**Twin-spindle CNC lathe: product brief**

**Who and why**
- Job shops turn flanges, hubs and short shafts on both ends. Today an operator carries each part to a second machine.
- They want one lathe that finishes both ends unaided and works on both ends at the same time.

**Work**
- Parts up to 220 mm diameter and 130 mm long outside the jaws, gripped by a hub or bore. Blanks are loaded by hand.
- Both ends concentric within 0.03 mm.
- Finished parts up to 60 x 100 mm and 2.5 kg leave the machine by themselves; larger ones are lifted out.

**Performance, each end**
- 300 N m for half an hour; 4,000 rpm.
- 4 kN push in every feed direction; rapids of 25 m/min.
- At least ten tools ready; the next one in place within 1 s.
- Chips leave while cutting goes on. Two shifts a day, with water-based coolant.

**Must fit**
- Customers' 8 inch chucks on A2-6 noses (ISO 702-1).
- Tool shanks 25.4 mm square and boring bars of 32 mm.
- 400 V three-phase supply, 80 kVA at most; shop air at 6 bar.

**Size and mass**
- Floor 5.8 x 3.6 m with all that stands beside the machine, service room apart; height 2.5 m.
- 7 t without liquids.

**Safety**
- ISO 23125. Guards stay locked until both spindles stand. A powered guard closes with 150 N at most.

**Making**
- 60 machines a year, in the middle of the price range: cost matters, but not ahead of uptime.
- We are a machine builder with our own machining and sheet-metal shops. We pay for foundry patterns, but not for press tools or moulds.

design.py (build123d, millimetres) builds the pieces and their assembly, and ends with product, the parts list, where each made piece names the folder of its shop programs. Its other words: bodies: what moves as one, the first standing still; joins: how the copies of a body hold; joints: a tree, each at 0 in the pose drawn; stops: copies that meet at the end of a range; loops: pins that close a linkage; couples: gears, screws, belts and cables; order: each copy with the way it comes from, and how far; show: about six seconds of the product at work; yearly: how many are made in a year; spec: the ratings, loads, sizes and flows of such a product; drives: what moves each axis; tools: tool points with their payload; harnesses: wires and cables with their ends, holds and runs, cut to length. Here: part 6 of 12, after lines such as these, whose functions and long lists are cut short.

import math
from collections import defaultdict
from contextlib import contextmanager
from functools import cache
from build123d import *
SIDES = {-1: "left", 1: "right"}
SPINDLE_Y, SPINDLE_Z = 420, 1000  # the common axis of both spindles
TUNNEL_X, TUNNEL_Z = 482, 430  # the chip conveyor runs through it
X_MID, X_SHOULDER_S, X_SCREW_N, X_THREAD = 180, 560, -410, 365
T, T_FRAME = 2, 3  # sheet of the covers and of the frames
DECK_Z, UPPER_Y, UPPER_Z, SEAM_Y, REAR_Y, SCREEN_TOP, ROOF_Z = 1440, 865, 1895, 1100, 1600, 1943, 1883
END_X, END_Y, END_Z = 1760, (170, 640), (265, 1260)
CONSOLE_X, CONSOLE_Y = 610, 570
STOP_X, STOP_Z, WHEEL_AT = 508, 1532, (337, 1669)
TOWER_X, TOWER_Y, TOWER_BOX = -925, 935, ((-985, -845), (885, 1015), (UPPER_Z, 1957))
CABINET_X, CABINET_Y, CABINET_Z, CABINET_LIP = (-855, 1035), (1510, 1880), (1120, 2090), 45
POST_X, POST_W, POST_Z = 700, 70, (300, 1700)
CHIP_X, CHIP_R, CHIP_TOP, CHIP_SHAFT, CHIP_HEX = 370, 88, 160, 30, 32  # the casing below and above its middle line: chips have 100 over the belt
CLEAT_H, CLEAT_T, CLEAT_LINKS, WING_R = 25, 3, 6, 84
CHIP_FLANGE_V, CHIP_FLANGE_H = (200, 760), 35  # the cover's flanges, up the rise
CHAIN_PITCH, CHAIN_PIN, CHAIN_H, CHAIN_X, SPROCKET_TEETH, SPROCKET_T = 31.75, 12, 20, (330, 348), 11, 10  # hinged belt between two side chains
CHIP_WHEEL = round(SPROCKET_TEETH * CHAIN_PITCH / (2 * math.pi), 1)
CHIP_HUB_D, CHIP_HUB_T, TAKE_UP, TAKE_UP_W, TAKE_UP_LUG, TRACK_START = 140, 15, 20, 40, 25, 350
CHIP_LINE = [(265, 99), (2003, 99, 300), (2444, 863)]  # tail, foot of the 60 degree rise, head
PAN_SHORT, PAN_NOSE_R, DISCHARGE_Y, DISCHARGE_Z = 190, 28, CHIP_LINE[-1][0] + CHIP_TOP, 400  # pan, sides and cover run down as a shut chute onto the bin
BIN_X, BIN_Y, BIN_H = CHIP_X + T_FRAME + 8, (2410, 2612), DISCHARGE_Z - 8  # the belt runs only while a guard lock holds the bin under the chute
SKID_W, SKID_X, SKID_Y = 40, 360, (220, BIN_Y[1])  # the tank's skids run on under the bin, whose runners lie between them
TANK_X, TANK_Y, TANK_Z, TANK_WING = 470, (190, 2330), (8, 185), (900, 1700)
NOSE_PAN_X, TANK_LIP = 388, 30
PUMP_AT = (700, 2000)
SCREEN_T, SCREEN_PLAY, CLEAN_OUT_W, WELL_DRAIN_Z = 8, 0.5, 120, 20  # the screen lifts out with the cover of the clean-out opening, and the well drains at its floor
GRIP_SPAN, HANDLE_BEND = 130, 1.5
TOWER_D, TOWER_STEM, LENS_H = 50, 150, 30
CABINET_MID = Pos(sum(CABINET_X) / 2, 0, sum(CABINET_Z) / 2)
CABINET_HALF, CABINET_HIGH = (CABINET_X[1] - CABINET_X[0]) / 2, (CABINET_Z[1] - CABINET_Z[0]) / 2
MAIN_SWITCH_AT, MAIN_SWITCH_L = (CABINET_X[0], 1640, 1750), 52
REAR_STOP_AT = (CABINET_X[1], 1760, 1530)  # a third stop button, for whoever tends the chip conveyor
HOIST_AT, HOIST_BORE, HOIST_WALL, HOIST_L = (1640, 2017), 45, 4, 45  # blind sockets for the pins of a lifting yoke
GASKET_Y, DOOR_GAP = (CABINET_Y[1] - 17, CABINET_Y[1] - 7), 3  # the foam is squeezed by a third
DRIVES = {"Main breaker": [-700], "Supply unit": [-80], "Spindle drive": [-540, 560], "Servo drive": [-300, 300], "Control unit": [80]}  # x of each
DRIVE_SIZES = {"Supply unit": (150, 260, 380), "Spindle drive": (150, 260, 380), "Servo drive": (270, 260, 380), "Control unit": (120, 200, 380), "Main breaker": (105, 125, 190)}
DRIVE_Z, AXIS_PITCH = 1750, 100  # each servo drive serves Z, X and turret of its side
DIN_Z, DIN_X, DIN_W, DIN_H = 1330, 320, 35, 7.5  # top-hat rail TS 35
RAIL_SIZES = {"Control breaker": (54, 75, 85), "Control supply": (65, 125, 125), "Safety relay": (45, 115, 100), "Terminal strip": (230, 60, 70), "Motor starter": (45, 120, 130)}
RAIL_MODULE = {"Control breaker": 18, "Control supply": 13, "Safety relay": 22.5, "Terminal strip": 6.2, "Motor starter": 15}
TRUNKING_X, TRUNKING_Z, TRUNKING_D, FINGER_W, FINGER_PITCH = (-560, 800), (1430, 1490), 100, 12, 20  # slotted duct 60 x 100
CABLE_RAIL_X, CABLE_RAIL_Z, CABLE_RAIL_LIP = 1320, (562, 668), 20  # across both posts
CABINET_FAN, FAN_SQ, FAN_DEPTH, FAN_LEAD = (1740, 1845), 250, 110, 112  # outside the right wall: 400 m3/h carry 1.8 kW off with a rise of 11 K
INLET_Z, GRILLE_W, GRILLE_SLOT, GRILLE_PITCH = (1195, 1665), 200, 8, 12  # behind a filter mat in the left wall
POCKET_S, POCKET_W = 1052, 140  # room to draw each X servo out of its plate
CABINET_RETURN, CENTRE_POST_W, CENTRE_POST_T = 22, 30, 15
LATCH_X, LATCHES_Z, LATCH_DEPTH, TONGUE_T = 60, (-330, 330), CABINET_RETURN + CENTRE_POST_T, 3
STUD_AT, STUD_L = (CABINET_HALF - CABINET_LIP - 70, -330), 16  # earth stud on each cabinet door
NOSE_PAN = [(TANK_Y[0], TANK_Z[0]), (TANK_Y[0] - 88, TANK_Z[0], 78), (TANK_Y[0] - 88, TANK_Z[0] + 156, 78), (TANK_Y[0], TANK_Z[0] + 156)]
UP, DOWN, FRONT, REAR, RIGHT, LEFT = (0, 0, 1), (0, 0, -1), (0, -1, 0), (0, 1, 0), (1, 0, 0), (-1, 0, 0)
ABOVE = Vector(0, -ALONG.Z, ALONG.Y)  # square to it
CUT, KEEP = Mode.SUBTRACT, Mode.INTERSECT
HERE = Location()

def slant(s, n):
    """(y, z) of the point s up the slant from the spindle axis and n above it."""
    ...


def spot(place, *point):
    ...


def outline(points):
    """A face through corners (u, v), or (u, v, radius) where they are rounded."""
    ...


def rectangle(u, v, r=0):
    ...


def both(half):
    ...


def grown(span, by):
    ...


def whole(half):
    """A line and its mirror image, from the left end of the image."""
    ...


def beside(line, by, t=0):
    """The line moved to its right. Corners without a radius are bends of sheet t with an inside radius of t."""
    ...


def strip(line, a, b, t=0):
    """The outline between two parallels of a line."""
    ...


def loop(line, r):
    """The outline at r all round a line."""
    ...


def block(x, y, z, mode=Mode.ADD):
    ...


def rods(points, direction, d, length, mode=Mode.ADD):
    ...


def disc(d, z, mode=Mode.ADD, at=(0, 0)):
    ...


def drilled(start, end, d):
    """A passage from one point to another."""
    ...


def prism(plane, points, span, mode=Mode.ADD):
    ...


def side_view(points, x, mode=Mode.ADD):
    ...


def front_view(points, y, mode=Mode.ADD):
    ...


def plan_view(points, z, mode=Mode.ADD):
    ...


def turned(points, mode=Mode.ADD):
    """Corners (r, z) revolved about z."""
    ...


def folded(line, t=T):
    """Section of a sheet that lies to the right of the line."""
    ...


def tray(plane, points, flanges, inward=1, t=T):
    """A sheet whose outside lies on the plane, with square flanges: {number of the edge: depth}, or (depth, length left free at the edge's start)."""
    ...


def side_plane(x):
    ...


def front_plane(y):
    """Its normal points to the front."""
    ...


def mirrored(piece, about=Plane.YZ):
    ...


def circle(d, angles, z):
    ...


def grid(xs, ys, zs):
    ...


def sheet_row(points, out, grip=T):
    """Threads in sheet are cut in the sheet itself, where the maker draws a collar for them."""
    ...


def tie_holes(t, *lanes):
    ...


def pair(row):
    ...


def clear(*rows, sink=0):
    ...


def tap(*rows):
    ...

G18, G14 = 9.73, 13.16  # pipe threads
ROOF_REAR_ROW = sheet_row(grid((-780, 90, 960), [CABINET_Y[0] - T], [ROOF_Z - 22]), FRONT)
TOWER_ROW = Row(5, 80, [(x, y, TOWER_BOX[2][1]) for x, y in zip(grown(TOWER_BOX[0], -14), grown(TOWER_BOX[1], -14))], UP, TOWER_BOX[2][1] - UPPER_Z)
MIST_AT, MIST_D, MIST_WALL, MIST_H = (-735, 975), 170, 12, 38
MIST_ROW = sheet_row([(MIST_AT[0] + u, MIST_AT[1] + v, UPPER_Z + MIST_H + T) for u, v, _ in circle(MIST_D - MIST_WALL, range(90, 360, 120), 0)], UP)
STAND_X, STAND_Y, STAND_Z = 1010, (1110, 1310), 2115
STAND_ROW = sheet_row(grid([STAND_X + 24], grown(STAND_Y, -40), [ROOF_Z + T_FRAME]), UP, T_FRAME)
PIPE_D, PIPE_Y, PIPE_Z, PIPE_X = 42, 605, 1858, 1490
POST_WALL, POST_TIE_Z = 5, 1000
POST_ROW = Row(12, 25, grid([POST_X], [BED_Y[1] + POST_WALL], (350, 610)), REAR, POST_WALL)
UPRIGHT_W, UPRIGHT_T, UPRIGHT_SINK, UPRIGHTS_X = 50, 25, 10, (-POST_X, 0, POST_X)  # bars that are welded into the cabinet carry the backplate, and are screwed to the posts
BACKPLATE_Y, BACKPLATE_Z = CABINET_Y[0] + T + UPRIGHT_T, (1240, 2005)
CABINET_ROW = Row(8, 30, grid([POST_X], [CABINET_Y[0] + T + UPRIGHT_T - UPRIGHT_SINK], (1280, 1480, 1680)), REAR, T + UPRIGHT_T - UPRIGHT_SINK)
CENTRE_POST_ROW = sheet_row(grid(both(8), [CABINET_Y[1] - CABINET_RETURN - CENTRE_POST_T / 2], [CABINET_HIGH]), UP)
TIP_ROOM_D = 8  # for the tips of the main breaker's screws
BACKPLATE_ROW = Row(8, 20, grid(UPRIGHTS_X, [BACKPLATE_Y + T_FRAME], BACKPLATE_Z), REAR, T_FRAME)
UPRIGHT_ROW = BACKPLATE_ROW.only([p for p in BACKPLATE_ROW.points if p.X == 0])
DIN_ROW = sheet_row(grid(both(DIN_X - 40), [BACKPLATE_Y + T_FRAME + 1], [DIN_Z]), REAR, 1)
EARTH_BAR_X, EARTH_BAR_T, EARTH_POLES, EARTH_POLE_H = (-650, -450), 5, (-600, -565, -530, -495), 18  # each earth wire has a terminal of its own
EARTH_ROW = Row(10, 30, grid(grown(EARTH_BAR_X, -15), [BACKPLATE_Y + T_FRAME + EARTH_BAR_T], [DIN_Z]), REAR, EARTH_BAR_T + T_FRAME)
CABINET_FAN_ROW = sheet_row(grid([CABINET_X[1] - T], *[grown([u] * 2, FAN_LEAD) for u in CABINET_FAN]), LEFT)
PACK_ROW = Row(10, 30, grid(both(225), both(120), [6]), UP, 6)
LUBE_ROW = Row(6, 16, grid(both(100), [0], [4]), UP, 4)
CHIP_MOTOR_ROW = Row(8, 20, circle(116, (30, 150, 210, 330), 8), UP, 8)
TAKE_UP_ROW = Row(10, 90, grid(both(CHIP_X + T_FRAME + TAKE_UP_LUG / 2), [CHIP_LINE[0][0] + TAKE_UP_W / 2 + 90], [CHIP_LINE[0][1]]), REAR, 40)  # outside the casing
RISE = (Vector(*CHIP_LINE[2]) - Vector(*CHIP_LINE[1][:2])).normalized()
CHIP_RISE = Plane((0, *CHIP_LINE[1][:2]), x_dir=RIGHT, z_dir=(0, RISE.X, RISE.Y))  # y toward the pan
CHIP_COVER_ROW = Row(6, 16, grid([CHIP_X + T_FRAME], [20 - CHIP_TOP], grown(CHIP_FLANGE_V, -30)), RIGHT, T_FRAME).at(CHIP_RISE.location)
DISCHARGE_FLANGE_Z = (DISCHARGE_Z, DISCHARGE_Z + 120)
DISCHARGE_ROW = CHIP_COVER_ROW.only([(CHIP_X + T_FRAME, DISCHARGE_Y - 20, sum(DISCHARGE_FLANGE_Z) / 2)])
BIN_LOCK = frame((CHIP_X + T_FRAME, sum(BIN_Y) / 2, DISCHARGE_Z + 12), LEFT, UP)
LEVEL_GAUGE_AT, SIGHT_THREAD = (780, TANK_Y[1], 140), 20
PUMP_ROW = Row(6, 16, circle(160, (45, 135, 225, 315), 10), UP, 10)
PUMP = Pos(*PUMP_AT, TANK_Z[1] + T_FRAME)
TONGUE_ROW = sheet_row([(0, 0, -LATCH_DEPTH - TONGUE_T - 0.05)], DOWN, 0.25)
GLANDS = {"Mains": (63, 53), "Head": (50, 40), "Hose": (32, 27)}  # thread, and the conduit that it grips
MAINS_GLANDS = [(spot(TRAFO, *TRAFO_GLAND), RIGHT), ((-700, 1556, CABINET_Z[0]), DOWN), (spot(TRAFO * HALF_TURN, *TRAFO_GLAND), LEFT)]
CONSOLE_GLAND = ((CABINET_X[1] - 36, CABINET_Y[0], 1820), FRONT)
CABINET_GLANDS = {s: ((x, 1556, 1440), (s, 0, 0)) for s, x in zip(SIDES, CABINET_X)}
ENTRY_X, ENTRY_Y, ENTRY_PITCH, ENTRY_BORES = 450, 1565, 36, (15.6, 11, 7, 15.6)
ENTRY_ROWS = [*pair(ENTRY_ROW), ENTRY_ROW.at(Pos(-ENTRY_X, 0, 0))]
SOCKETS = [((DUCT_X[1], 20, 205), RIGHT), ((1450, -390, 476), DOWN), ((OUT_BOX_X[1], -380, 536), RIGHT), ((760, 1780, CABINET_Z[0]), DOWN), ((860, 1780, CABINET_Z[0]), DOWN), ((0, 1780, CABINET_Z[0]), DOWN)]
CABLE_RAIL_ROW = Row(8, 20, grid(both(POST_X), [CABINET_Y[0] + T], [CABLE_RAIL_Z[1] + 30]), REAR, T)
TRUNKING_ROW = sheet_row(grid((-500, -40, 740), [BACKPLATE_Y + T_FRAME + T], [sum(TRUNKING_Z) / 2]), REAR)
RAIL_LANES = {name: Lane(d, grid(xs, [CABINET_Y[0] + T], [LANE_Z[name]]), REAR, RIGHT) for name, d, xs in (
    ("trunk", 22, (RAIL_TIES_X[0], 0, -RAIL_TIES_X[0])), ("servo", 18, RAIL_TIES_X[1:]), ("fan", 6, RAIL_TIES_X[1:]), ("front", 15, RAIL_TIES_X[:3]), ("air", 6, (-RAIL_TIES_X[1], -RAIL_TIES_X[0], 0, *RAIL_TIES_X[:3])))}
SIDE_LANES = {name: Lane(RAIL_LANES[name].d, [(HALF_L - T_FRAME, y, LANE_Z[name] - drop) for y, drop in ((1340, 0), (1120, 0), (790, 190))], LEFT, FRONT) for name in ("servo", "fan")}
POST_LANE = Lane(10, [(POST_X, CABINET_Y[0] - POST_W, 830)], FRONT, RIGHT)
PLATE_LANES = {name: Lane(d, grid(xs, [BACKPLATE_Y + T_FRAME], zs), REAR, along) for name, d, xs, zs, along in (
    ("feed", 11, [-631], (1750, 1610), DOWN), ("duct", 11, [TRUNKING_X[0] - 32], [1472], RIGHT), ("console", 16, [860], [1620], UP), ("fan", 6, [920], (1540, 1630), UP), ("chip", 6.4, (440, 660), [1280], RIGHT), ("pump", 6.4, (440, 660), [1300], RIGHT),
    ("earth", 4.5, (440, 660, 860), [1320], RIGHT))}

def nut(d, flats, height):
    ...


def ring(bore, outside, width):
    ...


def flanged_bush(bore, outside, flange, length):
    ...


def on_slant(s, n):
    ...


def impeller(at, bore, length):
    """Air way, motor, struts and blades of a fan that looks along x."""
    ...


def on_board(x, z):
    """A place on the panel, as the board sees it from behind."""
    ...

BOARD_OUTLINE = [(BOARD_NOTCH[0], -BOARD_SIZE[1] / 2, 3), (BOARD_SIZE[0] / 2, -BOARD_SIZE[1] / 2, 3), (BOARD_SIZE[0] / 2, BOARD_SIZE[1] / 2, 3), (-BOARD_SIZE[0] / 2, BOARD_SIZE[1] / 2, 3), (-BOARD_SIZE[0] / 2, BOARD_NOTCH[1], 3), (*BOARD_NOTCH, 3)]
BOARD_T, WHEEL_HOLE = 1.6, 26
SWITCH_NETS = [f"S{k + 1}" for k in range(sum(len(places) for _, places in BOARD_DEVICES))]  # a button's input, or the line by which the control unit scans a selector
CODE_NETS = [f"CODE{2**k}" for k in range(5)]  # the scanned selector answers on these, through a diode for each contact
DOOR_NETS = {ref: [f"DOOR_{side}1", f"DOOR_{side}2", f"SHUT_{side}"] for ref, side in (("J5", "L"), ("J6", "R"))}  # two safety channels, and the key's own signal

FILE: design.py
BOARD_PLUGS = {  # the nets on each connector's pins
    "J1": ["+24V", "0V", "0V", "LAMP", "BOLT", "GREEN", "AMBER", "RED", "+5V", "WHEEL_A", "WHEEL_B", "STOP1", "STOP2", "RUN1", "RUN2", *DOOR_NETS["J5"], *DOOR_NETS["J6"], "ON", "OFF", *SWITCH_NETS, *CODE_NETS, "0V"],
    "J2": ["0V", "GREEN", "AMBER", "RED"], "J3": ["LAMP", "0V"], "J4": ["LAMP", "0V"], **{ref: ["24F", "0V", "BOLT", *nets] for ref, nets in DOOR_NETS.items()},
    "J7": ["STOP1", "MID1", "STOP2", "MID2"], "J8": ["MID1", "RUN1", "MID2", "RUN2"], "J9": ["+5V", "0V", "WHEEL_A", "WHEEL_B"], "J10": ["24F", "ON"], "J11": ["24F", "OFF"]}


def make_switch_board():
    """Soldered to the selectors and push buttons; all that the console holds plugs into it."""
    with BuildPart() as board:
        plan_view(BOARD_OUTLINE, (0, BOARD_T))
        disc(WHEEL_HOLE, (0, BOARD_T), CUT, on_board(*WHEEL_AT))
    return board.part


def device(d):
    """Threaded barrel and contacts behind the panel's face, z = 0."""
    disc(d, (-14, 0))
    disc(d - 3, (-38, -14))


def make_white_button():
    with BuildPart() as button:
        device(16)
        plan_view(rectangle(both(11), both(11), 1.5), (0, 6))
        plan_view(rectangle(both(9), both(9), 1.5), (6, 11))
    return button.part


def make_red_button():
    return make_white_button()


def make_black_button():
    return make_white_button()


def make_selector():
    with BuildPart() as selector:
        device(16)
        turned([(0, 0), (15, 0), (15, 4), (12, 6), (11, 18), (0, 18)])
        block(both(2.5), both(13), (4, 22))
    return selector.part


def make_small_selector():
    with BuildPart() as selector:
        device(16)
        turned([(0, 0), (11, 0), (11, 3), (8.5, 5), (8, 13), (0, 13)])
        block(both(2), both(10), (3, 18))
    return selector.part


def make_key_switch():
    """Locks the programs; the key is in it."""
    with BuildPart() as switch:
        device(16)
        turned([(0, 0), (11, 0), (11, 3), (9, 5), (9, 9), (0, 9)])
        side_view(whole([(4, 9), (4, 14), (11, 18, 3), (11, 34, 6)]), both(1))
        rods([(-1, 0, 28)], RIGHT, 4, 2, CUT)
    return switch.part


def make_stop_button():
    with BuildPart() as button:
        device(22)
        turned([(0, 1), (15, 1), (15, 12), (11, 12), (11, 20), (20, 20), (20, 33, 7), (0, 35)])
        disc(22, (0, 1))
    return button.part


def make_stop_collar():
    return ring(22.4, 70, 1)


def make_handwheel():
    with BuildPart() as wheel:
        device(22)
        turned([(0, 0), (41, 0), (41, 5), (36, 8), (33, 8), (31, 26, 3), (0, 28)])
        disc(12, (26, 42), at=(0, -20))
        with Locations((0, 0, 5)):
            with PolarLocations(39, 50):
                Box(5, 0.5, 2, mode=CUT)  # ticks
    return wheel.part


def make_device_nut_16():
    return ring(16, 21, 5)


def make_device_nut_22():
    return ring(22, 29, 6)


def make_tower_box():
    x, y, z = TOWER_BOX
    with BuildPart() as box:
        tray(Plane.XY.offset(z[1]), rectangle(x, y), dict.fromkeys(range(4), z[1] - z[0]), -1)
        disc(22.4, z, CUT, (TOWER_X, TOWER_Y))
        clear(TOWER_ROW)
    return box.part


def make_tower_body():
    with BuildPart() as body:
        turned([(0, -14), (11, -14), (11, 0), (27, 0), (27, 10), (TOWER_D / 2 - 1, 12), (TOWER_D / 2 - 1, 75), (TOWER_D / 2, 76), (TOWER_D / 2, TOWER_STEM), (8, TOWER_STEM), (8, TOWER_STEM + 3 * LENS_H), (TOWER_D / 2, TOWER_STEM + 3 * LENS_H), (TOWER_D / 2, TOWER_STEM + 3 * LENS_H + 6, 3), (0, TOWER_STEM + 3 * LENS_H + 7)])
    return body.part


def make_green_lens():
    return ring(16, TOWER_D, LENS_H)


def make_amber_lens():
    return make_green_lens()


def make_red_lens():
    return make_green_lens()


def make_mist_collar():
    with BuildPart() as collar:
        add(ring(MIST_D - 2 * MIST_WALL, MIST_D, MIST_H))
        tap(MIST_ROW.at(Pos(*MIST_AT, UPPER_Z).inverse()))
    return collar.part


def make_mist_cap():
    with BuildPart() as cap:
        tray(Plane.XY.offset(UPPER_Z + MIST_H + T), rectangle(both(100), both(100)), dict.fromkeys(range(4), 22), -1)
        clear(MIST_ROW.at(Pos(-MIST_AT[0], -MIST_AT[1], 0)))
    return cap.part


def make_roof_stand():
    web = (STAND_X, STAND_X + T_FRAME)
    with BuildPart() as stand:
        tray(side_plane(STAND_X), rectangle(STAND_Y, (ROOF_Z, STAND_Z)), {0: 40, 1: 30, 2: 30, 3: 30}, 1, T_FRAME)
        side_view(rectangle(grown(STAND_Y, -42), (2010, 2074), 6), web, CUT)
        rods([(STAND_X, y, 1990) for y in (1150, 1205)], RIGHT, 24, T_FRAME, CUT)
        clear(STAND_ROW)
    return stand.part


ELBOW_R, SOCKET_L, PIPE_WALL = 42, 28, 3.5


def make_conduit_pipe():
    return ring(PIPE_D - 2 * PIPE_WALL, PIPE_D, PIPE_X - ELBOW_R - CONSOLE_X + 12)


def make_conduit_riser():
    return ring(PIPE_D - 2 * PIPE_WALL, PIPE_D, PIPE_Z - ELBOW_R - END_Z[1])


def make_conduit_elbow():
    """About the corner; its sockets look left and down."""
    with BuildPart() as elbow:
        revolve(Plane.XY.offset(-ELBOW_R) * outline(rectangle(both(PIPE_D / 2 + 1), both(PIPE_D / 2 + 1), PIPE_D / 2 + 1)), Axis((-ELBOW_R, 0, -ELBOW_R), FRONT), 90)
        revolve(Plane.XY.offset(-ELBOW_R) * outline(rectangle(both(PIPE_D / 2 - 3), both(PIPE_D / 2 - 3), PIPE_D / 2 - 3)), Axis((-ELBOW_R, 0, -ELBOW_R), FRONT), 90, mode=CUT)
        for out in (LEFT, DOWN):
            rods([Vector(out) * ELBOW_R], out, PIPE_D + 8, SOCKET_L)
            rods([Vector(out) * ELBOW_R], out, PIPE_D + 0.1, SOCKET_L, CUT)
    return elbow.part

# ================================================================ electrical cabinet
def make_cabinet_post():
    with BuildPart() as post:
        y = (CABINET_Y[0] - POST_W, CABINET_Y[0])
        plan_view(rectangle(both(POST_W / 2), y, 8), POST_Z)
        plan_view(rectangle(both(POST_W / 2 - POST_WALL), grown(y, -POST_WALL), 3), POST_Z, CUT)
        clear(POST_ROW.at(Pos(-POST_X, 0, 0)))
        rods([(0, CABINET_Y[0], p.Z) for p in POST_ROW.points], FRONT, 22, POST_WALL, CUT)  # the screws go in through these
        rods(grid(both(11), [y[0]], [POST_TIE_Z]), REAR, 10, POST_WALL, CUT)  # a tie goes through these
        tap(*[row.at(Pos(-POST_X, 0, 0)) for row in (CABINET_ROW, CABLE_RAIL_ROW)])
        tie_holes(POST_WALL, POST_LANE.at(Pos(-POST_X, 0, 0)))
    return post.part


def make_cable_rail():
    """Carries what runs along the back of the bed, each bundle in a lane of its own."""
    low, high = CABLE_RAIL_Z
    ears = [(p.X + u, z, 4) for p in CABLE_RAIL_ROW.points[::-1] for u, z in ((20, high), (20, p.Z + 15), (-20, p.Z + 15), (-20, high))]
    with BuildPart() as rail:
        tray(front_plane(CABINET_Y[0]), [(-CABLE_RAIL_X, low), (CABLE_RAIL_X, low), (CABLE_RAIL_X, high, 8), *ears, (-CABLE_RAIL_X, high, 8)], {0: CABLE_RAIL_LIP}, -1)
        clear(CABLE_RAIL_ROW)
        tie_holes(T, *RAIL_LANES.values(), *[RAIL_LANES[name].side(-1) for name in SIDE_LANES])
    return rail.part


FAN_GRILLE_Z = grown([CABINET_FAN[1]] * 2, 96)
POCKET_CORNER = (CABINET_Y[0] + T, CABINET_Z[0] + T)
POCKET_N = [(POCKET_CORNER[k] - slant(POCKET_S, 0)[k]) / tuple(ABOVE)[k + 1] for k in (1, 0)]  # where its slope meets floor and wall


def grille(x, z):
    for v in range(z[0], z[1] + 1, GRILLE_PITCH):
        side_view(rectangle(grown([CABINET_FAN[0]] * 2, GRILLE_W / 2), grown([v] * 2, GRILLE_SLOT / 2), GRILLE_SLOT / 2), x, CUT)


def servo_notches(place):
    (y, _), (_, z) = [slant(POCKET_S, n) for n in POCKET_N]
    with Locations(place):
        for x in both(X_MID):
            block(grown([x] * 2, POCKET_W / 2), (CABINET_Y[0], y), (CABINET_Z[0], z), CUT)


def make_servo_pocket():
    half, back = POCKET_W / 2 + T, POCKET_S + 2 * T
    section = Plane((0, SPINDLE_Y, SPINDLE_Z), x_dir=RIGHT, z_dir=ABOVE)
    with BuildPart() as pocket:
        prism(section, folded([(-half, back - 60), (-half, back), (half, back), (half, back - 60)]), POCKET_N)
        side_view([POCKET_CORNER, *on_slant((POCKET_S, back + 1), POCKET_N)], both(POCKET_W), KEEP)
    return pocket.part


def make_cabinet_upright():
    with BuildPart() as bar:
        block(both(UPRIGHT_W / 2), (CABINET_Y[0] + T, BACKPLATE_Y), grown(BACKPLATE_Z, 40))
        clear(CABINET_ROW.at(Pos(-POST_X, 0, 0)), sink=UPRIGHT_SINK)
        rods(UPRIGHT_ROW.points, FRONT, UPRIGHT_ROW.d, 2 * UPRIGHT_T, CUT)
        rods(drive_row("Main breaker").points, FRONT, TIP_ROOM_D, 2 * UPRIGHT_T, CUT)
    return bar.part


def make_centre_post():
    """Both doors shut on it, and their tongues turn behind it. It is screwed in, so that the backplate can come out."""
    with BuildPart() as bar:
        block(both(CENTRE_POST_W / 2), (CABINET_Y[1] - LATCH_DEPTH, CABINET_Y[1] - CABINET_RETURN), both(CABINET_HIGH - T))
        tap(CENTRE_POST_ROW, CENTRE_POST_ROW.at(Rot(0, 180, 0)))
    return bar.part


def make_cabinet_shell():
    (a, b), (front, rear) = CABINET_X, CABINET_Y
    with BuildPart() as shell:
        plan_view(folded([(b - CABINET_LIP, rear - CABINET_RETURN), (b - CABINET_LIP, rear), (b, rear), (b, front), (a, front), (a, rear), (a + CABINET_LIP, rear), (a + CABINET_LIP, rear - CABINET_RETURN)]), grown(CABINET_Z, -T))
        rods([(a, *HOIST_AT)], RIGHT, HOIST_BORE, b - a, CUT)
        rods([MAIN_SWITCH_AT], RIGHT, 22.4, T, CUT)
        rods([REAR_STOP_AT], LEFT, 22.4, T, CUT)
        rods([CABINET_GLANDS[-1][0]], RIGHT, GLANDS["Head"][0] + 0.5, b - a, CUT)
        rods([CONSOLE_GLAND[0]], REAR, GLANDS["Hose"][0] + 0.5, T, CUT)
        grille((a, a + T), INLET_Z)
        grille((b - T, b), FAN_GRILLE_Z)
        rods([(b, CABINET_FAN[0], CABINET_FAN[1] - FAN_LEAD)], LEFT, 14, T, CUT)
        servo_notches(HERE)
        clear(*pair(CABINET_ROW), CABINET_FAN_ROW)
        tap(ROOF_REAR_ROW)
    return shell.part


def make_hoist_socket():
    r = HOIST_BORE / 2
    with BuildPart() as cup:
        turned([(r, 0), (r + HOIST_WALL, 0), (r + HOIST_WALL, HOIST_L - 1), (r + HOIST_WALL - 1, HOIST_L), (0, HOIST_L), (0, HOIST_L - HOIST_WALL), (r, HOIST_L - HOIST_WALL)])
    return cup.part


def make_cabinet_lid():
    with BuildPart() as lid:
        block(both(CABINET_HALF), (CABINET_Y[0], CABINET_Y[1] - 2 * T), (CABINET_HIGH - T, CABINET_HIGH))
        side_view(folded([(CABINET_Y[1] - 3 * T, CABINET_HIGH), (CABINET_Y[1], CABINET_HIGH), (CABINET_Y[1], CABINET_HIGH - CABINET_LIP), (CABINET_Y[1] - CABINET_RETURN, CABINET_HIGH - CABINET_LIP)]), both(CABINET_HALF - CABINET_LIP))
        clear(CENTRE_POST_ROW)
    return lid.part


def make_cabinet_floor():
    with BuildPart() as floor:
        add(mirrored(make_cabinet_lid(), Plane.XY))
        rods([spot(CABINET_MID.inverse(), *MAINS_GLANDS[1][0])], UP, GLANDS["Mains"][0] + 0.5, T, CUT)
        rods([spot(CABINET_MID.inverse(), *at) for at, _ in SOCKETS[3:]], UP, 16.2, T, CUT)
        for row in [row.at(CABINET_MID.inverse()) for row in ENTRY_ROWS]:
            plan_view(rectangle(grown(sorted(p.X for p in row.points), -12), (ENTRY_Y - 14, ENTRY_Y + 14), 4), (-CABINET_HIGH, T - CABINET_HIGH), CUT)
            tap(row)
    return floor.part


def make_cabinet_door():
    with BuildPart() as leaf:
        tray(front_plane(CABINET_Y[1]), rectangle((DOOR_GAP, CABINET_HALF - CABINET_LIP - DOOR_GAP), both(CABINET_HIGH - CABINET_LIP - DOOR_GAP)), dict.fromkeys(range(4), CABINET_RETURN - 0.5))
        rods(grid([LATCH_X], [CABINET_Y[1]], LATCHES_Z), FRONT, 22.4, T, CUT)
    return leaf.part


def make_door_gasket():
    """Round the flanges of a cabinet door, as it is squeezed."""
    wide, high = CABINET_HALF - CABINET_LIP, CABINET_HIGH - CABINET_LIP
    with BuildPart() as gasket:
        block((0, wide), GASKET_Y, both(high))
        block((DOOR_GAP, wide - DOOR_GAP), GASKET_Y, both(high - DOOR_GAP), CUT)
    return gasket.part


def make_cabinet_lock():
    """Its collar keeps fingers and pliers off the insert."""
    with BuildPart() as lock:
        turned([(5.05, -LATCH_DEPTH), (11, -LATCH_DEPTH), (11, 0), (14, 0), (12, 14), (8, 14), (8, 5), (5.05, 5)])
    return lock.part


def make_cabinet_latch():
    """Insert for a double-bit key 5, with a square for the tongue."""
    with BuildPart() as latch:
        disc(10, (-LATCH_DEPTH - 0.05, 6))
        disc(15, (5.05, 7))
        disc(5, (7, 13))
        block(both(1), both(6), (7, 12))
        block(both(3.5), both(3.5), (-LATCH_DEPTH - TONGUE_T + 0.2, 0))
        disc(TONGUE_ROW.d, (-LATCH_DEPTH - TONGUE_T, 10 - LATCH_DEPTH), CUT)
    return latch.part


def make_latch_tongue():
    """Reaches behind the centre post."""
    z = (-LATCH_DEPTH - TONGUE_T - 0.05, -LATCH_DEPTH - 0.05)
    with BuildPart() as tongue:
        plan_view(rectangle((-54, 9), both(9), 6), z)
        plan_view(rectangle(both(3.6), both(3.6), 0.3), z, CUT)
    return tongue.part


def make_main_switch():
    with BuildPart() as handle:
        device(22)
        plan_view(rectangle(both(33), both(33), 5), (0, 10))
        block(both(7), both(30), (10, 34))
        block(both(4), both(4), (-MAIN_SWITCH_L, -38))  # takes the breaker's shaft
    return handle.part


def make_eye_bolt():
    with BuildPart() as eye:
        disc(12, (-20, 0))
        disc(30, (0, 8))
        with Locations(Pos(0, 0, 28) * Rot(90, 0, 0)):
            Torus(21, 6)
    return eye.part


DRIVE_Y = BACKPLATE_Y + T_FRAME


def drive_row(name):
    return sheet_row(grid([0], [DRIVE_Y + 3], [DRIVE_Z + v for v in both(DRIVE_SIZES[name][2] / 2 - 9)]), REAR, 3)


def drive_unit(name):
    w, d, h = DRIVE_SIZES[name]
    with BuildPart() as unit:
        block(both(w / 2), (DRIVE_Y, DRIVE_Y + 3), (DRIVE_Z - h / 2, DRIVE_Z + h / 2))
        block(both(w / 2), (DRIVE_Y, DRIVE_Y + d), (DRIVE_Z - h / 2 + 20, DRIVE_Z + h / 2 - 20))
        block(both(w / 2 - 10), (DRIVE_Y + d - 20, DRIVE_Y + d), (DRIVE_Z - h / 2 + 20, DRIVE_Z - h / 2 + 55), CUT)  # terminals
        if name != "Main breaker":
            block((12 - w / 2, 52 - w / 2), (DRIVE_Y + d - 2, DRIVE_Y + d), (DRIVE_Z + h / 2 - 62, DRIVE_Z + h / 2 - 40), CUT)  # status display
            with Locations((0, DRIVE_Y + d, DRIVE_Z)):
                with GridLocations(12, 0, w // 12 - 2, 1):
                    Box(4, 6, 0.4 * h, mode=CUT)  # vents
        clear(drive_row(name))
    return unit.part


def make_supply_unit():
    return drive_unit("Supply unit")


def make_spindle_drive():
    return drive_unit("Spindle drive")


def make_servo_drive():
    return drive_unit("Servo drive")


def make_control_unit():
    return drive_unit("Control unit")


def make_main_breaker():
    x, y, z = MAIN_SWITCH_AT
    with BuildPart() as breaker:
        add(drive_unit("Main breaker"))
        block((x + MAIN_SWITCH_L - DRIVES["Main breaker"][0], 0), grown([y] * 2, 4), grown([z] * 2, 4))  # shaft to the handle
        block(both(8), (DRIVE_Y, DRIVE_Y + DRIVE_SIZES["Main breaker"][1] + 18), (DRIVE_Z, DRIVE_Z + 16))  # toggle
    return breaker.part


def make_backplate():
    with BuildPart() as plate:
        front_view(rectangle(grown(CABINET_X, -70), grown(BACKPLATE_Z, 12), 4), (BACKPLATE_Y, DRIVE_Y))
        clear(BACKPLATE_ROW, EARTH_ROW)
        tie_holes(T_FRAME, *PLATE_LANES.values())
        tap(DIN_ROW, TRUNKING_ROW, *[drive_row(name).at(Pos(x, 0, 0)) for name, places in DRIVES.items() for x in places])
    return plate.part


def make_din_rail():
    with BuildPart() as rail:
        half = [(0, 13.5), (DIN_H - 1, 13.5), (DIN_H - 1, DIN_W / 2), (DIN_H, DIN_W / 2), (DIN_H, 12.5), (1, 12.5)]
        side_view([(DRIVE_Y + y, DIN_Z + z) for y, z in half + [(y, -z) for y, z in half[::-1]]], both(DIN_X))
        clear(DIN_ROW)
    return rail.part


def make_trunking():
    """Its fingers are broken out over the devices, where cables leave."""
    (low, high), mouth = TRUNKING_Z, DRIVE_Y + TRUNKING_D
    wall = [(mouth, T), (mouth, 0), (mouth - 2, -0.6), (mouth - 3, -0.6), (mouth - 3, 0), (DRIVE_Y, 0)]
    with BuildPart() as duct:
        side_view([(DRIVE_Y + T, low + T), *[(y, low + v) for y, v in wall], *[(y, high - v) for y, v in wall[::-1]], (DRIVE_Y + T, high - T)], TRUNKING_X)
        with Locations(*grid(range(TRUNKING_X[0] + FINGER_PITCH, TRUNKING_X[1], FINGER_PITCH), [mouth], [(low + high) / 2])):
            Box(FINGER_PITCH - FINGER_W, 2 * TRUNKING_D - 24, 2 * (high - low), mode=CUT)
        for x, z in ((both(DIN_X), low), ((-120, -80), high), ((40, 140), high)):
            block(x, (DRIVE_Y + 12, mouth), grown([z] * 2, 3), CUT)
        clear(TRUNKING_ROW)
    return duct.part


def make_trunking_lid():
    (low, high), mouth = TRUNKING_Z, DRIVE_Y + TRUNKING_D
    hook = [(mouth, -0.7), (mouth - 3.05, -0.7), (mouth - 3.05, -0.05), (mouth - 6, -0.7), (mouth - 6, -2), (mouth + 1.5, -2)]
    with BuildPart() as lid:
        side_view([(y, low + v) for y, v in hook] + [(y, high - v) for y, v in hook[::-1]], TRUNKING_X)
    return lid.part


def rail_device(name):
    """Its foot clips over the rail; the terminals lie on the steps above and below."""
    w, d, h = RAIL_SIZES[name]
    with BuildPart() as unit:
        block(both(w / 2), (DRIVE_Y + 2, DRIVE_Y + d - 15), grown([DIN_Z] * 2, h / 2))
        block(both(w / 2), (DRIVE_Y + 2, DRIVE_Y + d), grown([DIN_Z] * 2, h / 2 - 18))
        side_view([(DRIVE_Y + y, DIN_Z + s * (DIN_W / 2 + z)) for s in SIDES for y, z in [(0, 1), (4, -0.6), (DIN_H - 1, -0.6), (DIN_H - 1, 0), (DIN_H, 0)][::-s]], both(w), CUT)
        with Locations((0, DRIVE_Y + d, DIN_Z)):
            with GridLocations(RAIL_MODULE[name], 0, round(w / RAIL_MODULE[name]) - 1, 1):
                Box(1, 4, h, mode=CUT)  # seams between the poles
        for z in ((DIN_W / 2 + 2, DIN_W / 2 + 4), (DIN_W / 2 - 2, DIN_W / 2)):  # the lower hook springs
            block(both(w), (DRIVE_Y + DIN_H * (z[1] == DIN_W / 2), DRIVE_Y + 24), [DIN_Z - v for v in z], CUT)
    return unit.part


def make_control_breaker():
    return rail_device("Control breaker")


def make_control_supply():
    return rail_device("Control supply")


def make_safety_relay():
    return rail_device("Safety relay")


def make_terminal_strip():
    return rail_device("Terminal strip")


def make_motor_starter():
    return rail_device("Motor starter")


def make_earth_bar():
    with BuildPart() as bar:
        block(EARTH_BAR_X, (DRIVE_Y, DRIVE_Y + EARTH_BAR_T), grown([DIN_Z] * 2, 15))
        for x in EARTH_POLES:
            block(grown([x] * 2, 10), (DRIVE_Y, DRIVE_Y + EARTH_POLE_H), grown([DIN_Z] * 2, 15))
        clear(EARTH_ROW)
    return bar.part


def make_earth_stud():
    """The lug lies between its plate and the nut."""
    with BuildPart() as stud:
        plan_view(rectangle(both(20), both(12), 2), (0, 3))
        disc(12, (3, 6))
        add(Pos(0, 0, 6) * nut(6, 10, 5))
        disc(6, (3, STUD_L))
    return stud.part


def make_cabinet_fan():
    (y, z), x = CABINET_FAN, (CABINET_X[1], CABINET_X[1] + FAN_DEPTH)
    with BuildPart() as fan:
        side_view(rectangle(grown([y] * 2, FAN_SQ / 2), grown([z] * 2, FAN_SQ / 2), 8), x)
        impeller((x[0], y, z), GRILLE_W, FAN_DEPTH - T)
        grille((x[1] - T, x[1]), FAN_GRILLE_Z)
        rods([(x[0], y, z - FAN_LEAD)], LEFT, 13, 10)  # grommet of its lead
        tap(CABINET_FAN_ROW)
    return fan.part


def make_cabinet_filter():
    with BuildPart() as mat:
        side_view(rectangle(grown([CABINET_FAN[0]] * 2, GRILLE_W / 2 + 12), grown(INLET_Z, 16), 5), (CABINET_X[0] + T, CABINET_X[0] + T + 10))
    return mat.part


def make_hydraulic_unit():
    with BuildPart() as unit:
        block(both(245), both(140), (0, 6))
        plan_view(rectangle(both(200), both(140), 12), (6, 230))
        disc(200, (230, 250), at=(-70, 0))
        disc(175, (250, 520), at=(-70, 0))
        block((-120, -20), (-135, -80), (340, 440))
        block((60, 170), both(60), (230, 330))
        disc(50, (230, 280), at=(130, 100))
        block((150, 180), (140, 148), (90, 210))  # level gauge
        block((-200, -172), both(90), (230, 400))  # cooler
        clear(PACK_ROW)
    return unit.part


def make_lubricator():
    with BuildPart() as unit:
        block(both(112), both(60), (0, 4))
        plan_view(rectangle(both(85), both(60), 15), (4, 150))
        block(both(75), both(50), (150, 230))
        clear(LUBE_ROW)
    return unit.part


# ================================================================ coolant tank and chip conveyor
WELL_X, WELL_Y = (TANK_X, TANK_WING[0]), (TANK_WING[1], TANK_Y[1])
SCREEN_X, CLEAN_OUT = (TANK_X + SCREEN_PLAY, TANK_X + SCREEN_PLAY + SCREEN_T), ((TANK_X, TANK_X + CLEAN_OUT_W), grown(WELL_Y, -18))
WELL_DRAIN = (WELL_X[1] + T_FRAME, WELL_Y[1] - 60, WELL_DRAIN_Z)
CLEAN_OUT_ROW = sheet_row(grid([CLEAN_OUT[0][1] + 9], grown(WELL_Y, -100), [TANK_Z[1] + T_FRAME + T]), UP)


def channel(span):
    return folded([(span[1], TANK_Z[1]), (span[1], TANK_Z[0]), (span[0], TANK_Z[0]), (span[0], TANK_Z[1])], T_FRAME)


def make_coolant_tank():
    with BuildPart() as tank:
        front_view(channel(both(TANK_X)), TANK_Y)
        for y in range(WELL_Y[0] + 40, WELL_Y[1] - 30, 20):  # strain what flows to the pump
            side_view(rectangle((y, y + 3), (40, 130), 1.5), (TANK_X - T_FRAME, TANK_X), CUT)
    return tank.part


def make_tank_back():
    inside, floor = TANK_X - T_FRAME, TANK_Z[0] + T_FRAME
    with BuildPart() as back:
        front_view(whole([(inside, floor, T_FRAME), (inside, TANK_Z[1])]), (0, T_FRAME))
    return back.part


def make_tank_front():
    with BuildPart() as front:
        add(make_tank_back())
        block(both(TANK_X - T_FRAME), (0, T_FRAME), (TANK_Z[1] - 3 * T_FRAME, TANK_Z[1]), CUT)
        side_view(folded([(-TANK_LIP, TANK_Z[1]), (T_FRAME, TANK_Z[1]), (T_FRAME, TANK_Z[1] - 3 * T_FRAME)], T_FRAME), both(TANK_X - T_FRAME))
        block(both(NOSE_PAN_X - T_FRAME), (0, T_FRAME), (TANK_Z[0], NOSE_PAN[-1][1] - 2), CUT)
    return front.part


def make_pump_well():
    with BuildPart() as well:
        side_view(channel(WELL_Y), WELL_X)
        block((WELL_X[1] - T_FRAME, WELL_X[1]), WELL_Y, (TANK_Z[1] - T_FRAME, TANK_Z[1]), CUT)  # clears the lid's bend
        rods([LEVEL_GAUGE_AT], FRONT, SIGHT_THREAD, T_FRAME, CUT)
    return well.part


def make_sight_glass():
    with BuildPart() as glass:
        add(nut(14, 27, 8))
        turned([(7, -9), (SIGHT_THREAD / 2, -9), (SIGHT_THREAD / 2, 5), (0, 5), (0, 2), (7, 2)])
    return glass.part


def make_tank_nose():
    with BuildPart() as nose:
        side_view(folded(NOSE_PAN, T_FRAME), both(NOSE_PAN_X - T_FRAME))
    return nose.part


def make_tank_nose_end():
    with BuildPart() as end:
        side_view(NOSE_PAN, both(T_FRAME / 2))
    return end.part


def make_tank_lug():
    with BuildPart() as lug:
        front_view(folded([(-38, 110), (-38, 170), (38, 170), (38, 110)], 6), (TANK_Y[0] - 112, TANK_Y[0] - 50))
        side_view(NOSE_PAN, both(50), CUT)
    return lug.part


def make_tank_skid():
    with BuildPart() as skid:
        block(both(SKID_W / 2), SKID_Y, (0, TANK_Z[0]))
    return skid.part


def make_pump_lid():
    top, end = TANK_Z[1] + T_FRAME, WELL_X[1] + T_FRAME
    with BuildPart() as lid:
        front_view(folded([(TANK_X - 20, top), (end, top), (end, TANK_Z[0])], T_FRAME), WELL_Y)
        plan_view(rectangle(*CLEAN_OUT, 1), grown(TANK_Z, 5), CUT)
        rods([WELL_DRAIN], LEFT, G14, T_FRAME, CUT)
        tap(CLEAN_OUT_ROW)
        disc(135, grown(TANK_Z, 5), CUT, PUMP_AT)
        rods(PUMP_ROW.at(PUMP).points, DOWN, PUMP_ROW.d, 20, CUT)
    return lid.part


def make_pump_screen():
    y, z = grown(CLEAN_OUT[1], -T), (TANK_Z[0] + T_FRAME + SCREEN_PLAY, TANK_Z[1] + T_FRAME)
    with BuildPart() as screen:
        side_view(rectangle(y, z), SCREEN_X)
        side_view(rectangle(grown(y, -14), grown(z, -14), 4), (SCREEN_X[0], SCREEN_X[1] - 0.5), CUT)
        plan_view(rectangle(*[grown(span, 17) for span in CLEAN_OUT], 5), (z[1], z[1] + T))
        side_view([(sum(y) / 2 + u, *more) for u, *more in folded(whole([(GRIP_SPAN / 2, z[1] + T), (GRIP_SPAN / 2, z[1] + 42)]), 6)], SCREEN_X)
        clear(CLEAN_OUT_ROW)
    return screen.part


def make_coolant_pump():
    with BuildPart() as pump:
        turned([(0, -160), (62, -160), (62, -115), (30, -105), (30, 0), (90, 0), (90, 10), (50, 10), (50, 45), (65, 45), (65, 235, 15), (0, 235)])
        rods([(0, 0, 28)], RIGHT, 32, 85)
        block(both(40), (-85, 0), (12, 44))  # outlets for the flushing
        block(both(40), (60, 105), (110, 190))
        clear(PUMP_ROW)
    return pump.part


HEX_CORNERS = [p[:2] for p in circle(CHIP_HEX / math.cos(math.pi / 6), range(0, 360, 60), 0)]
CHIP_JOURNAL, CHIP_KEY = CHIP_SHAFT - 0.04, (8, 4)
TAKE_UP_X = (CHIP_X - 17, CHIP_X + TAKE_UP_LUG)


def chip_line(start, short):
    """From y = start to so far short of the head."""
    end = Vector(*CHIP_LINE[2]) - RISE * short
    return [(start, CHIP_LINE[0][1]), CHIP_LINE[1], (end.X, end.Y)]


def pan_line(start):
    """The pan's inside, up the rise and round its nose down to the bin."""
    *run, (y, z, _) = beside(chip_line(start, PAN_SHORT), CHIP_R - T_FRAME)
    return [*run, (y, z, PAN_NOSE_R), (y, DISCHARGE_Z)]


def make_chip_side():
    y, z = CHIP_LINE[0]
    with BuildPart() as side:
        side_view(loop(CHIP_LINE, CHIP_TOP), both(T_FRAME / 2))
        side_view(strip(chip_line(0, PAN_SHORT), CHIP_R, 2 * CHIP_TOP), both(T_FRAME), CUT)
        _, foot, nose, mouth = beside(pan_line(0), T_FRAME)
        side_view([CHIP_LINE[-1], [(a + b) / 2 for a, b in zip(foot[:2], nose)], nose, mouth, (DISCHARGE_Y, DISCHARGE_Z), (DISCHARGE_Y, CHIP_LINE[-1][1])], both(T_FRAME / 2))
        rods([(-T_FRAME, *spot(BIN_LOCK, 0, 0, 0)[1:])], RIGHT, 16.2, 2 * T_FRAME, CUT)
        block(both(T_FRAME), (0, TANK_Y[0] + 10), (0, TUNNEL_Z), CUT)
        clear(*[row.at(Pos(-CHIP_X - T_FRAME / 2, 0, 0)) for row in (CHIP_COVER_ROW, DISCHARGE_ROW)])
        block(both(T_FRAME), (0, y + TAKE_UP_W / 2 + TAKE_UP), grown([z] * 2, TAKE_UP_W / 2 + 0.15), CUT)
        rods([(-T_FRAME, *CHIP_LINE[-1])], RIGHT, CHIP_SHAFT + 10, 2 * T_FRAME, CUT)
        for u in range(450, 1800, 50):  # the coolant drains through these
            side_view(rectangle((u, u + 4), (z - 30, z + 30), 2), both(T_FRAME), CUT)
    return side.part


def make_chip_pan():
    """Runs under the belt, and turns down short of the head, where the chips fall."""
    with BuildPart() as pan:
        side_view(strip(pan_line(TRACK_START), 0, T_FRAME), both(CHIP_X))
    return pan.part


def make_chip_cover():
    """Goes over the head and down to the bin, and is unscrewed to clear a jam."""
    line = beside(chip_line(REAR_Y - 100, -CHIP_TOP * math.tan(math.radians(75))), -CHIP_TOP)
    lip, (y, z), (head_y, head_z) = CHIP_FLANGE_H - CHIP_TOP, line[1][:2], line[2][:2]
    with BuildPart() as cover:
        side_view(strip([*line[:2], (DISCHARGE_Y, z + (DISCHARGE_Y - y) * (head_z - z) / (head_y - y), CHIP_TOP), (DISCHARGE_Y, DISCHARGE_Z)], 0, T_FRAME), both(CHIP_X))
        for s in SIDES:
            prism(CHIP_RISE, rectangle((s * (CHIP_X - 2 * T_FRAME), s * (CHIP_X + 1)), (-CHIP_TOP - 1, lip)), grown(CHIP_FLANGE_V, T_FRAME), CUT)
            block((s * (CHIP_X - 2 * T_FRAME), s * CHIP_X), grown([DISCHARGE_Y] * 2, T_FRAME), grown(DISCHARGE_FLANGE_Z, T_FRAME), CUT)
        prism(CHIP_RISE, folded([(CHIP_X, lip), (CHIP_X, -CHIP_TOP), (-CHIP_X, -CHIP_TOP), (-CHIP_X, lip)], T_FRAME), CHIP_FLANGE_V)
        plan_view(folded(whole([(CHIP_X, DISCHARGE_Y - CHIP_FLANGE_H), (CHIP_X, DISCHARGE_Y)]), T_FRAME), DISCHARGE_FLANGE_Z)
        tap(*pair(CHIP_COVER_ROW), *pair(DISCHARGE_ROW))
    return cover.part


def make_chip_bin():
    floor, runner = TANK_Z[0], SKID_X - SKID_W / 2 - 1
    with BuildPart() as tub:
        plan_view(rectangle(both(BIN_X), BIN_Y, 3 * T), (floor, BIN_H))
        plan_view(rectangle(both(BIN_X - T), grown(BIN_Y, -T), 2 * T), (floor + T, BIN_H), CUT)
        for s in SIDES:
            plan_view([(s * (runner - u), y) for u, y in ((20, BIN_Y[0]), (10, BIN_Y[0]), (0, BIN_Y[0] + 30), (0, BIN_Y[1]), (20, BIN_Y[1]))], (T, floor))
        plan_view(folded(whole([(GRIP_SPAN / 2, BIN_Y[1]), (GRIP_SPAN / 2, BIN_Y[1] + 40)]), 6), grown([BIN_H / 2] * 2, 10))
    return tub.part


def make_chip_track():
    """The upper run of a chain slides on it."""
    with BuildPart() as track:
        side_view(folded(beside(chip_line(TRACK_START, 85), CHAIN_H / 2 - CHIP_WHEEL), 5), both(22))
    return track.part


def chip_shoe(sole, x):
    """Holds a run of a chain down in the bend."""
    rise = (Vector(*CHIP_LINE[2]) - Vector(*CHIP_LINE[1][:2])).length
    with BuildPart() as shoe:
        side_view(strip(chip_line(CHIP_LINE[1][0] - 240, rise - 240), sole - 5, sole), x)
    return shoe.part


def make_chip_shoe():
    return chip_shoe(CHIP_WHEEL - CHAIN_H / 2, both(22))


def make_upper_chip_shoe():
    return chip_shoe(-CHIP_WHEEL - CHAIN_H / 2 - 0.2, both(16))


@cache
def chain_links():
    """Each hinge of the belt, and the way the belt runs there."""
    path = outline(loop(CHIP_LINE, CHIP_WHEEL)).outer_wire()
    count = round(path.length / CHAIN_PITCH)
    return [(path @ (k / count), path % (k / count)) for k in range(count)]


def chain_pins():
    return [(pin.X, pin.Y) for pin, _ in chain_links()]


def sprocket_turn(at):
    """Degrees about +x from +y, at which a gap takes the pin at the belt's very end."""
    outward = Vector(-1, 0) if at == CHIP_LINE[0] else RISE
    y, z = min(chain_pins(), key=lambda p: (Vector(*p) - Vector(*at) - outward * CHIP_WHEEL).length)
    return math.degrees(math.atan2(z - at[1], y - at[0]))

def make_chip_belt():
    with BuildPart() as slats:
        side_view(loop(CHIP_LINE, CHIP_WHEEL + 1.5), both(CHAIN_X[0] - 3))
        side_view(loop(CHIP_LINE, CHIP_WHEEL - 1.5), both(CHIP_X), CUT)
    with BuildPart() as belt:
        for s in SIDES:  # the plates of the two chains; the inner ones are the side wings
            for x, r in (((CHAIN_X[0] - 3, CHAIN_X[0]), WING_R), ((CHAIN_X[1], CHAIN_X[1] + 3), CHIP_WHEEL + CHAIN_H / 2)):
                side_view(loop(CHIP_LINE, r), (s * x[0], s * x[1]))
        side_view(loop(CHIP_LINE, CHIP_WHEEL - CHAIN_H / 2), both(CHIP_X), CUT)
        add(slats.part)
        for pin, run in chain_links()[::CLEAT_LINKS]:
            tip = pin + Vector(-run.Y, run.X) * (CLEAT_H + 1.5)
            side_view(strip([(pin.X, pin.Y), (tip.X, tip.Y)], *both(CLEAT_T / 2)), both(CHAIN_X[0] - 10))
        rods([(-CHAIN_X[1], *pin) for pin in chain_pins()], RIGHT, 8, 2 * CHAIN_X[1])
        rods([(s * sum(CHAIN_X) / 2 - 4.5, *pin) for s in SIDES for pin in chain_pins()], RIGHT, CHAIN_PIN, 9)  # rollers
    return belt.part


def make_chip_sprocket():
    """Its first gap lies on +x."""
    seat, tip, flank = CHAIN_PIN / 2 + 0.25, CHIP_WHEEL + 6, math.radians(35)
    apex = CHIP_WHEEL - CHAIN_PIN / 2 + seat - seat / math.sin(flank)  # the pins lie on the roots
    with BuildPart() as sprocket:
        disc(2 * tip, both(SPROCKET_T / 2))
        gap = outline([(apex, 0, seat), *[(tip + 2, hand * (tip + 2 - apex) * math.tan(flank)) for hand in (-1, 1)]])
        extrude([Rot(0, 0, k * 360 / SPROCKET_TEETH) * gap for k in range(SPROCKET_TEETH)], SPROCKET_T, both=True, mode=CUT)
        plan_view([(1.01 * u, 1.01 * v) for u, v in HEX_CORNERS], both(SPROCKET_T), CUT)
    return sprocket.part


def chip_shaft(shoulder, ends):
    with BuildPart() as shaft:
        plan_view(HEX_CORNERS, both(shoulder))
        turned([(0, ends[0]), (CHIP_JOURNAL / 2 - 1, ends[0]), (CHIP_JOURNAL / 2, ends[0] + 1), (CHIP_JOURNAL / 2, ends[1] - 1), (CHIP_JOURNAL / 2 - 1, ends[1]), (0, ends[1])])
    return shaft.part


def make_chip_tail_shaft():
    return chip_shaft(TAKE_UP_X[0] - 0.5, both(TAKE_UP_X[1]))


CHIP_SHAFT_END = CHIP_X + T_FRAME + CHIP_HUB_T + 96


def make_chip_head_shaft():
    with BuildPart() as shaft:
        add(chip_shaft(CHIP_X + T_FRAME - 0.5, (-CHIP_X - T_FRAME - CHIP_HUB_T - 3, CHIP_SHAFT_END)))
        side_view(rectangle(both(CHIP_KEY[0] / 2), (CHIP_SHAFT_END - 70, CHIP_SHAFT_END + 10), CHIP_KEY[0] / 2), (CHIP_SHAFT / 2 - CHIP_KEY[1], CHIP_SHAFT), CUT)  # keyed shaft 30
    return shaft.part


def make_chip_hub():
    with BuildPart() as hub:
        turned([(CHIP_SHAFT / 2 + 4, 0), (CHIP_HUB_D / 2, 0), (CHIP_HUB_D / 2, CHIP_HUB_T - 1), (CHIP_HUB_D / 2 - 1, CHIP_HUB_T), (CHIP_SHAFT / 2 + 4.5, CHIP_HUB_T), (CHIP_SHAFT / 2 + 4, CHIP_HUB_T - 1)])
        rods([(p.X, p.Y, 0) for p in CHIP_MOTOR_ROW.points], UP, CHIP_MOTOR_ROW.d, CHIP_HUB_T, CUT)
    return hub.part


def make_take_up_block():
    """About the tail shaft; its tongue slides in the side's fork, and stands out of it for the screw."""
    half = TAKE_UP_W / 2
    with BuildPart() as slide:
        block((TAKE_UP_X[0], CHIP_X - 0.2), both(half + 8), both(half + 8))
        block(TAKE_UP_X, both(half), both(half))
        drilled(*grid(TAKE_UP_X, [0], [0]), CHIP_SHAFT)
    return slide.part


def make_take_up_lug():
    with BuildPart() as lug:
        block(both(TAKE_UP_LUG / 2), (-TAKE_UP_LUG, 0), both(TAKE_UP_W / 2))
        rods([(0, 0, 0)], FRONT, TAKE_UP_ROW.d, TAKE_UP_LUG, CUT)
    return lug.part


def make_chip_bush():
    return flanged_bush(CHIP_SHAFT, CHIP_SHAFT + 8, 46, CHIP_HUB_T)


def make_chip_gear_motor():
    """Its flange on z = 0; the motor lies toward the foot of the rise."""
    with BuildPart() as case:
        disc(140, (0, 8))
        disc(90, (8, 24))
        plan_view(rectangle(both(38), (-100, 50), 12), (24, 96))
        rods([(36, -70, 72)], RIGHT, 48, 30)
        rods([(60, -70, 72)], RIGHT, 118, 196)
        disc(48, (0, 5), CUT)
        disc(44.1, (0, 96), CUT)
        disc(60.1, (44.95, 65.05), CUT)
        clear(CHIP_MOTOR_ROW)
    return case.part


def make_chip_gear_output():
    with BuildPart() as sleeve:
        disc(44, (10, 96))
        disc(60, (45, 65))
        disc(CHIP_SHAFT, (10, 96), CUT)
        block((CHIP_SHAFT / 2 - CHIP_KEY[1], CHIP_SHAFT / 2 + 1), both(CHIP_KEY[0] / 2 - 0.01), (32, 92))  # its key
    return sleeve.part
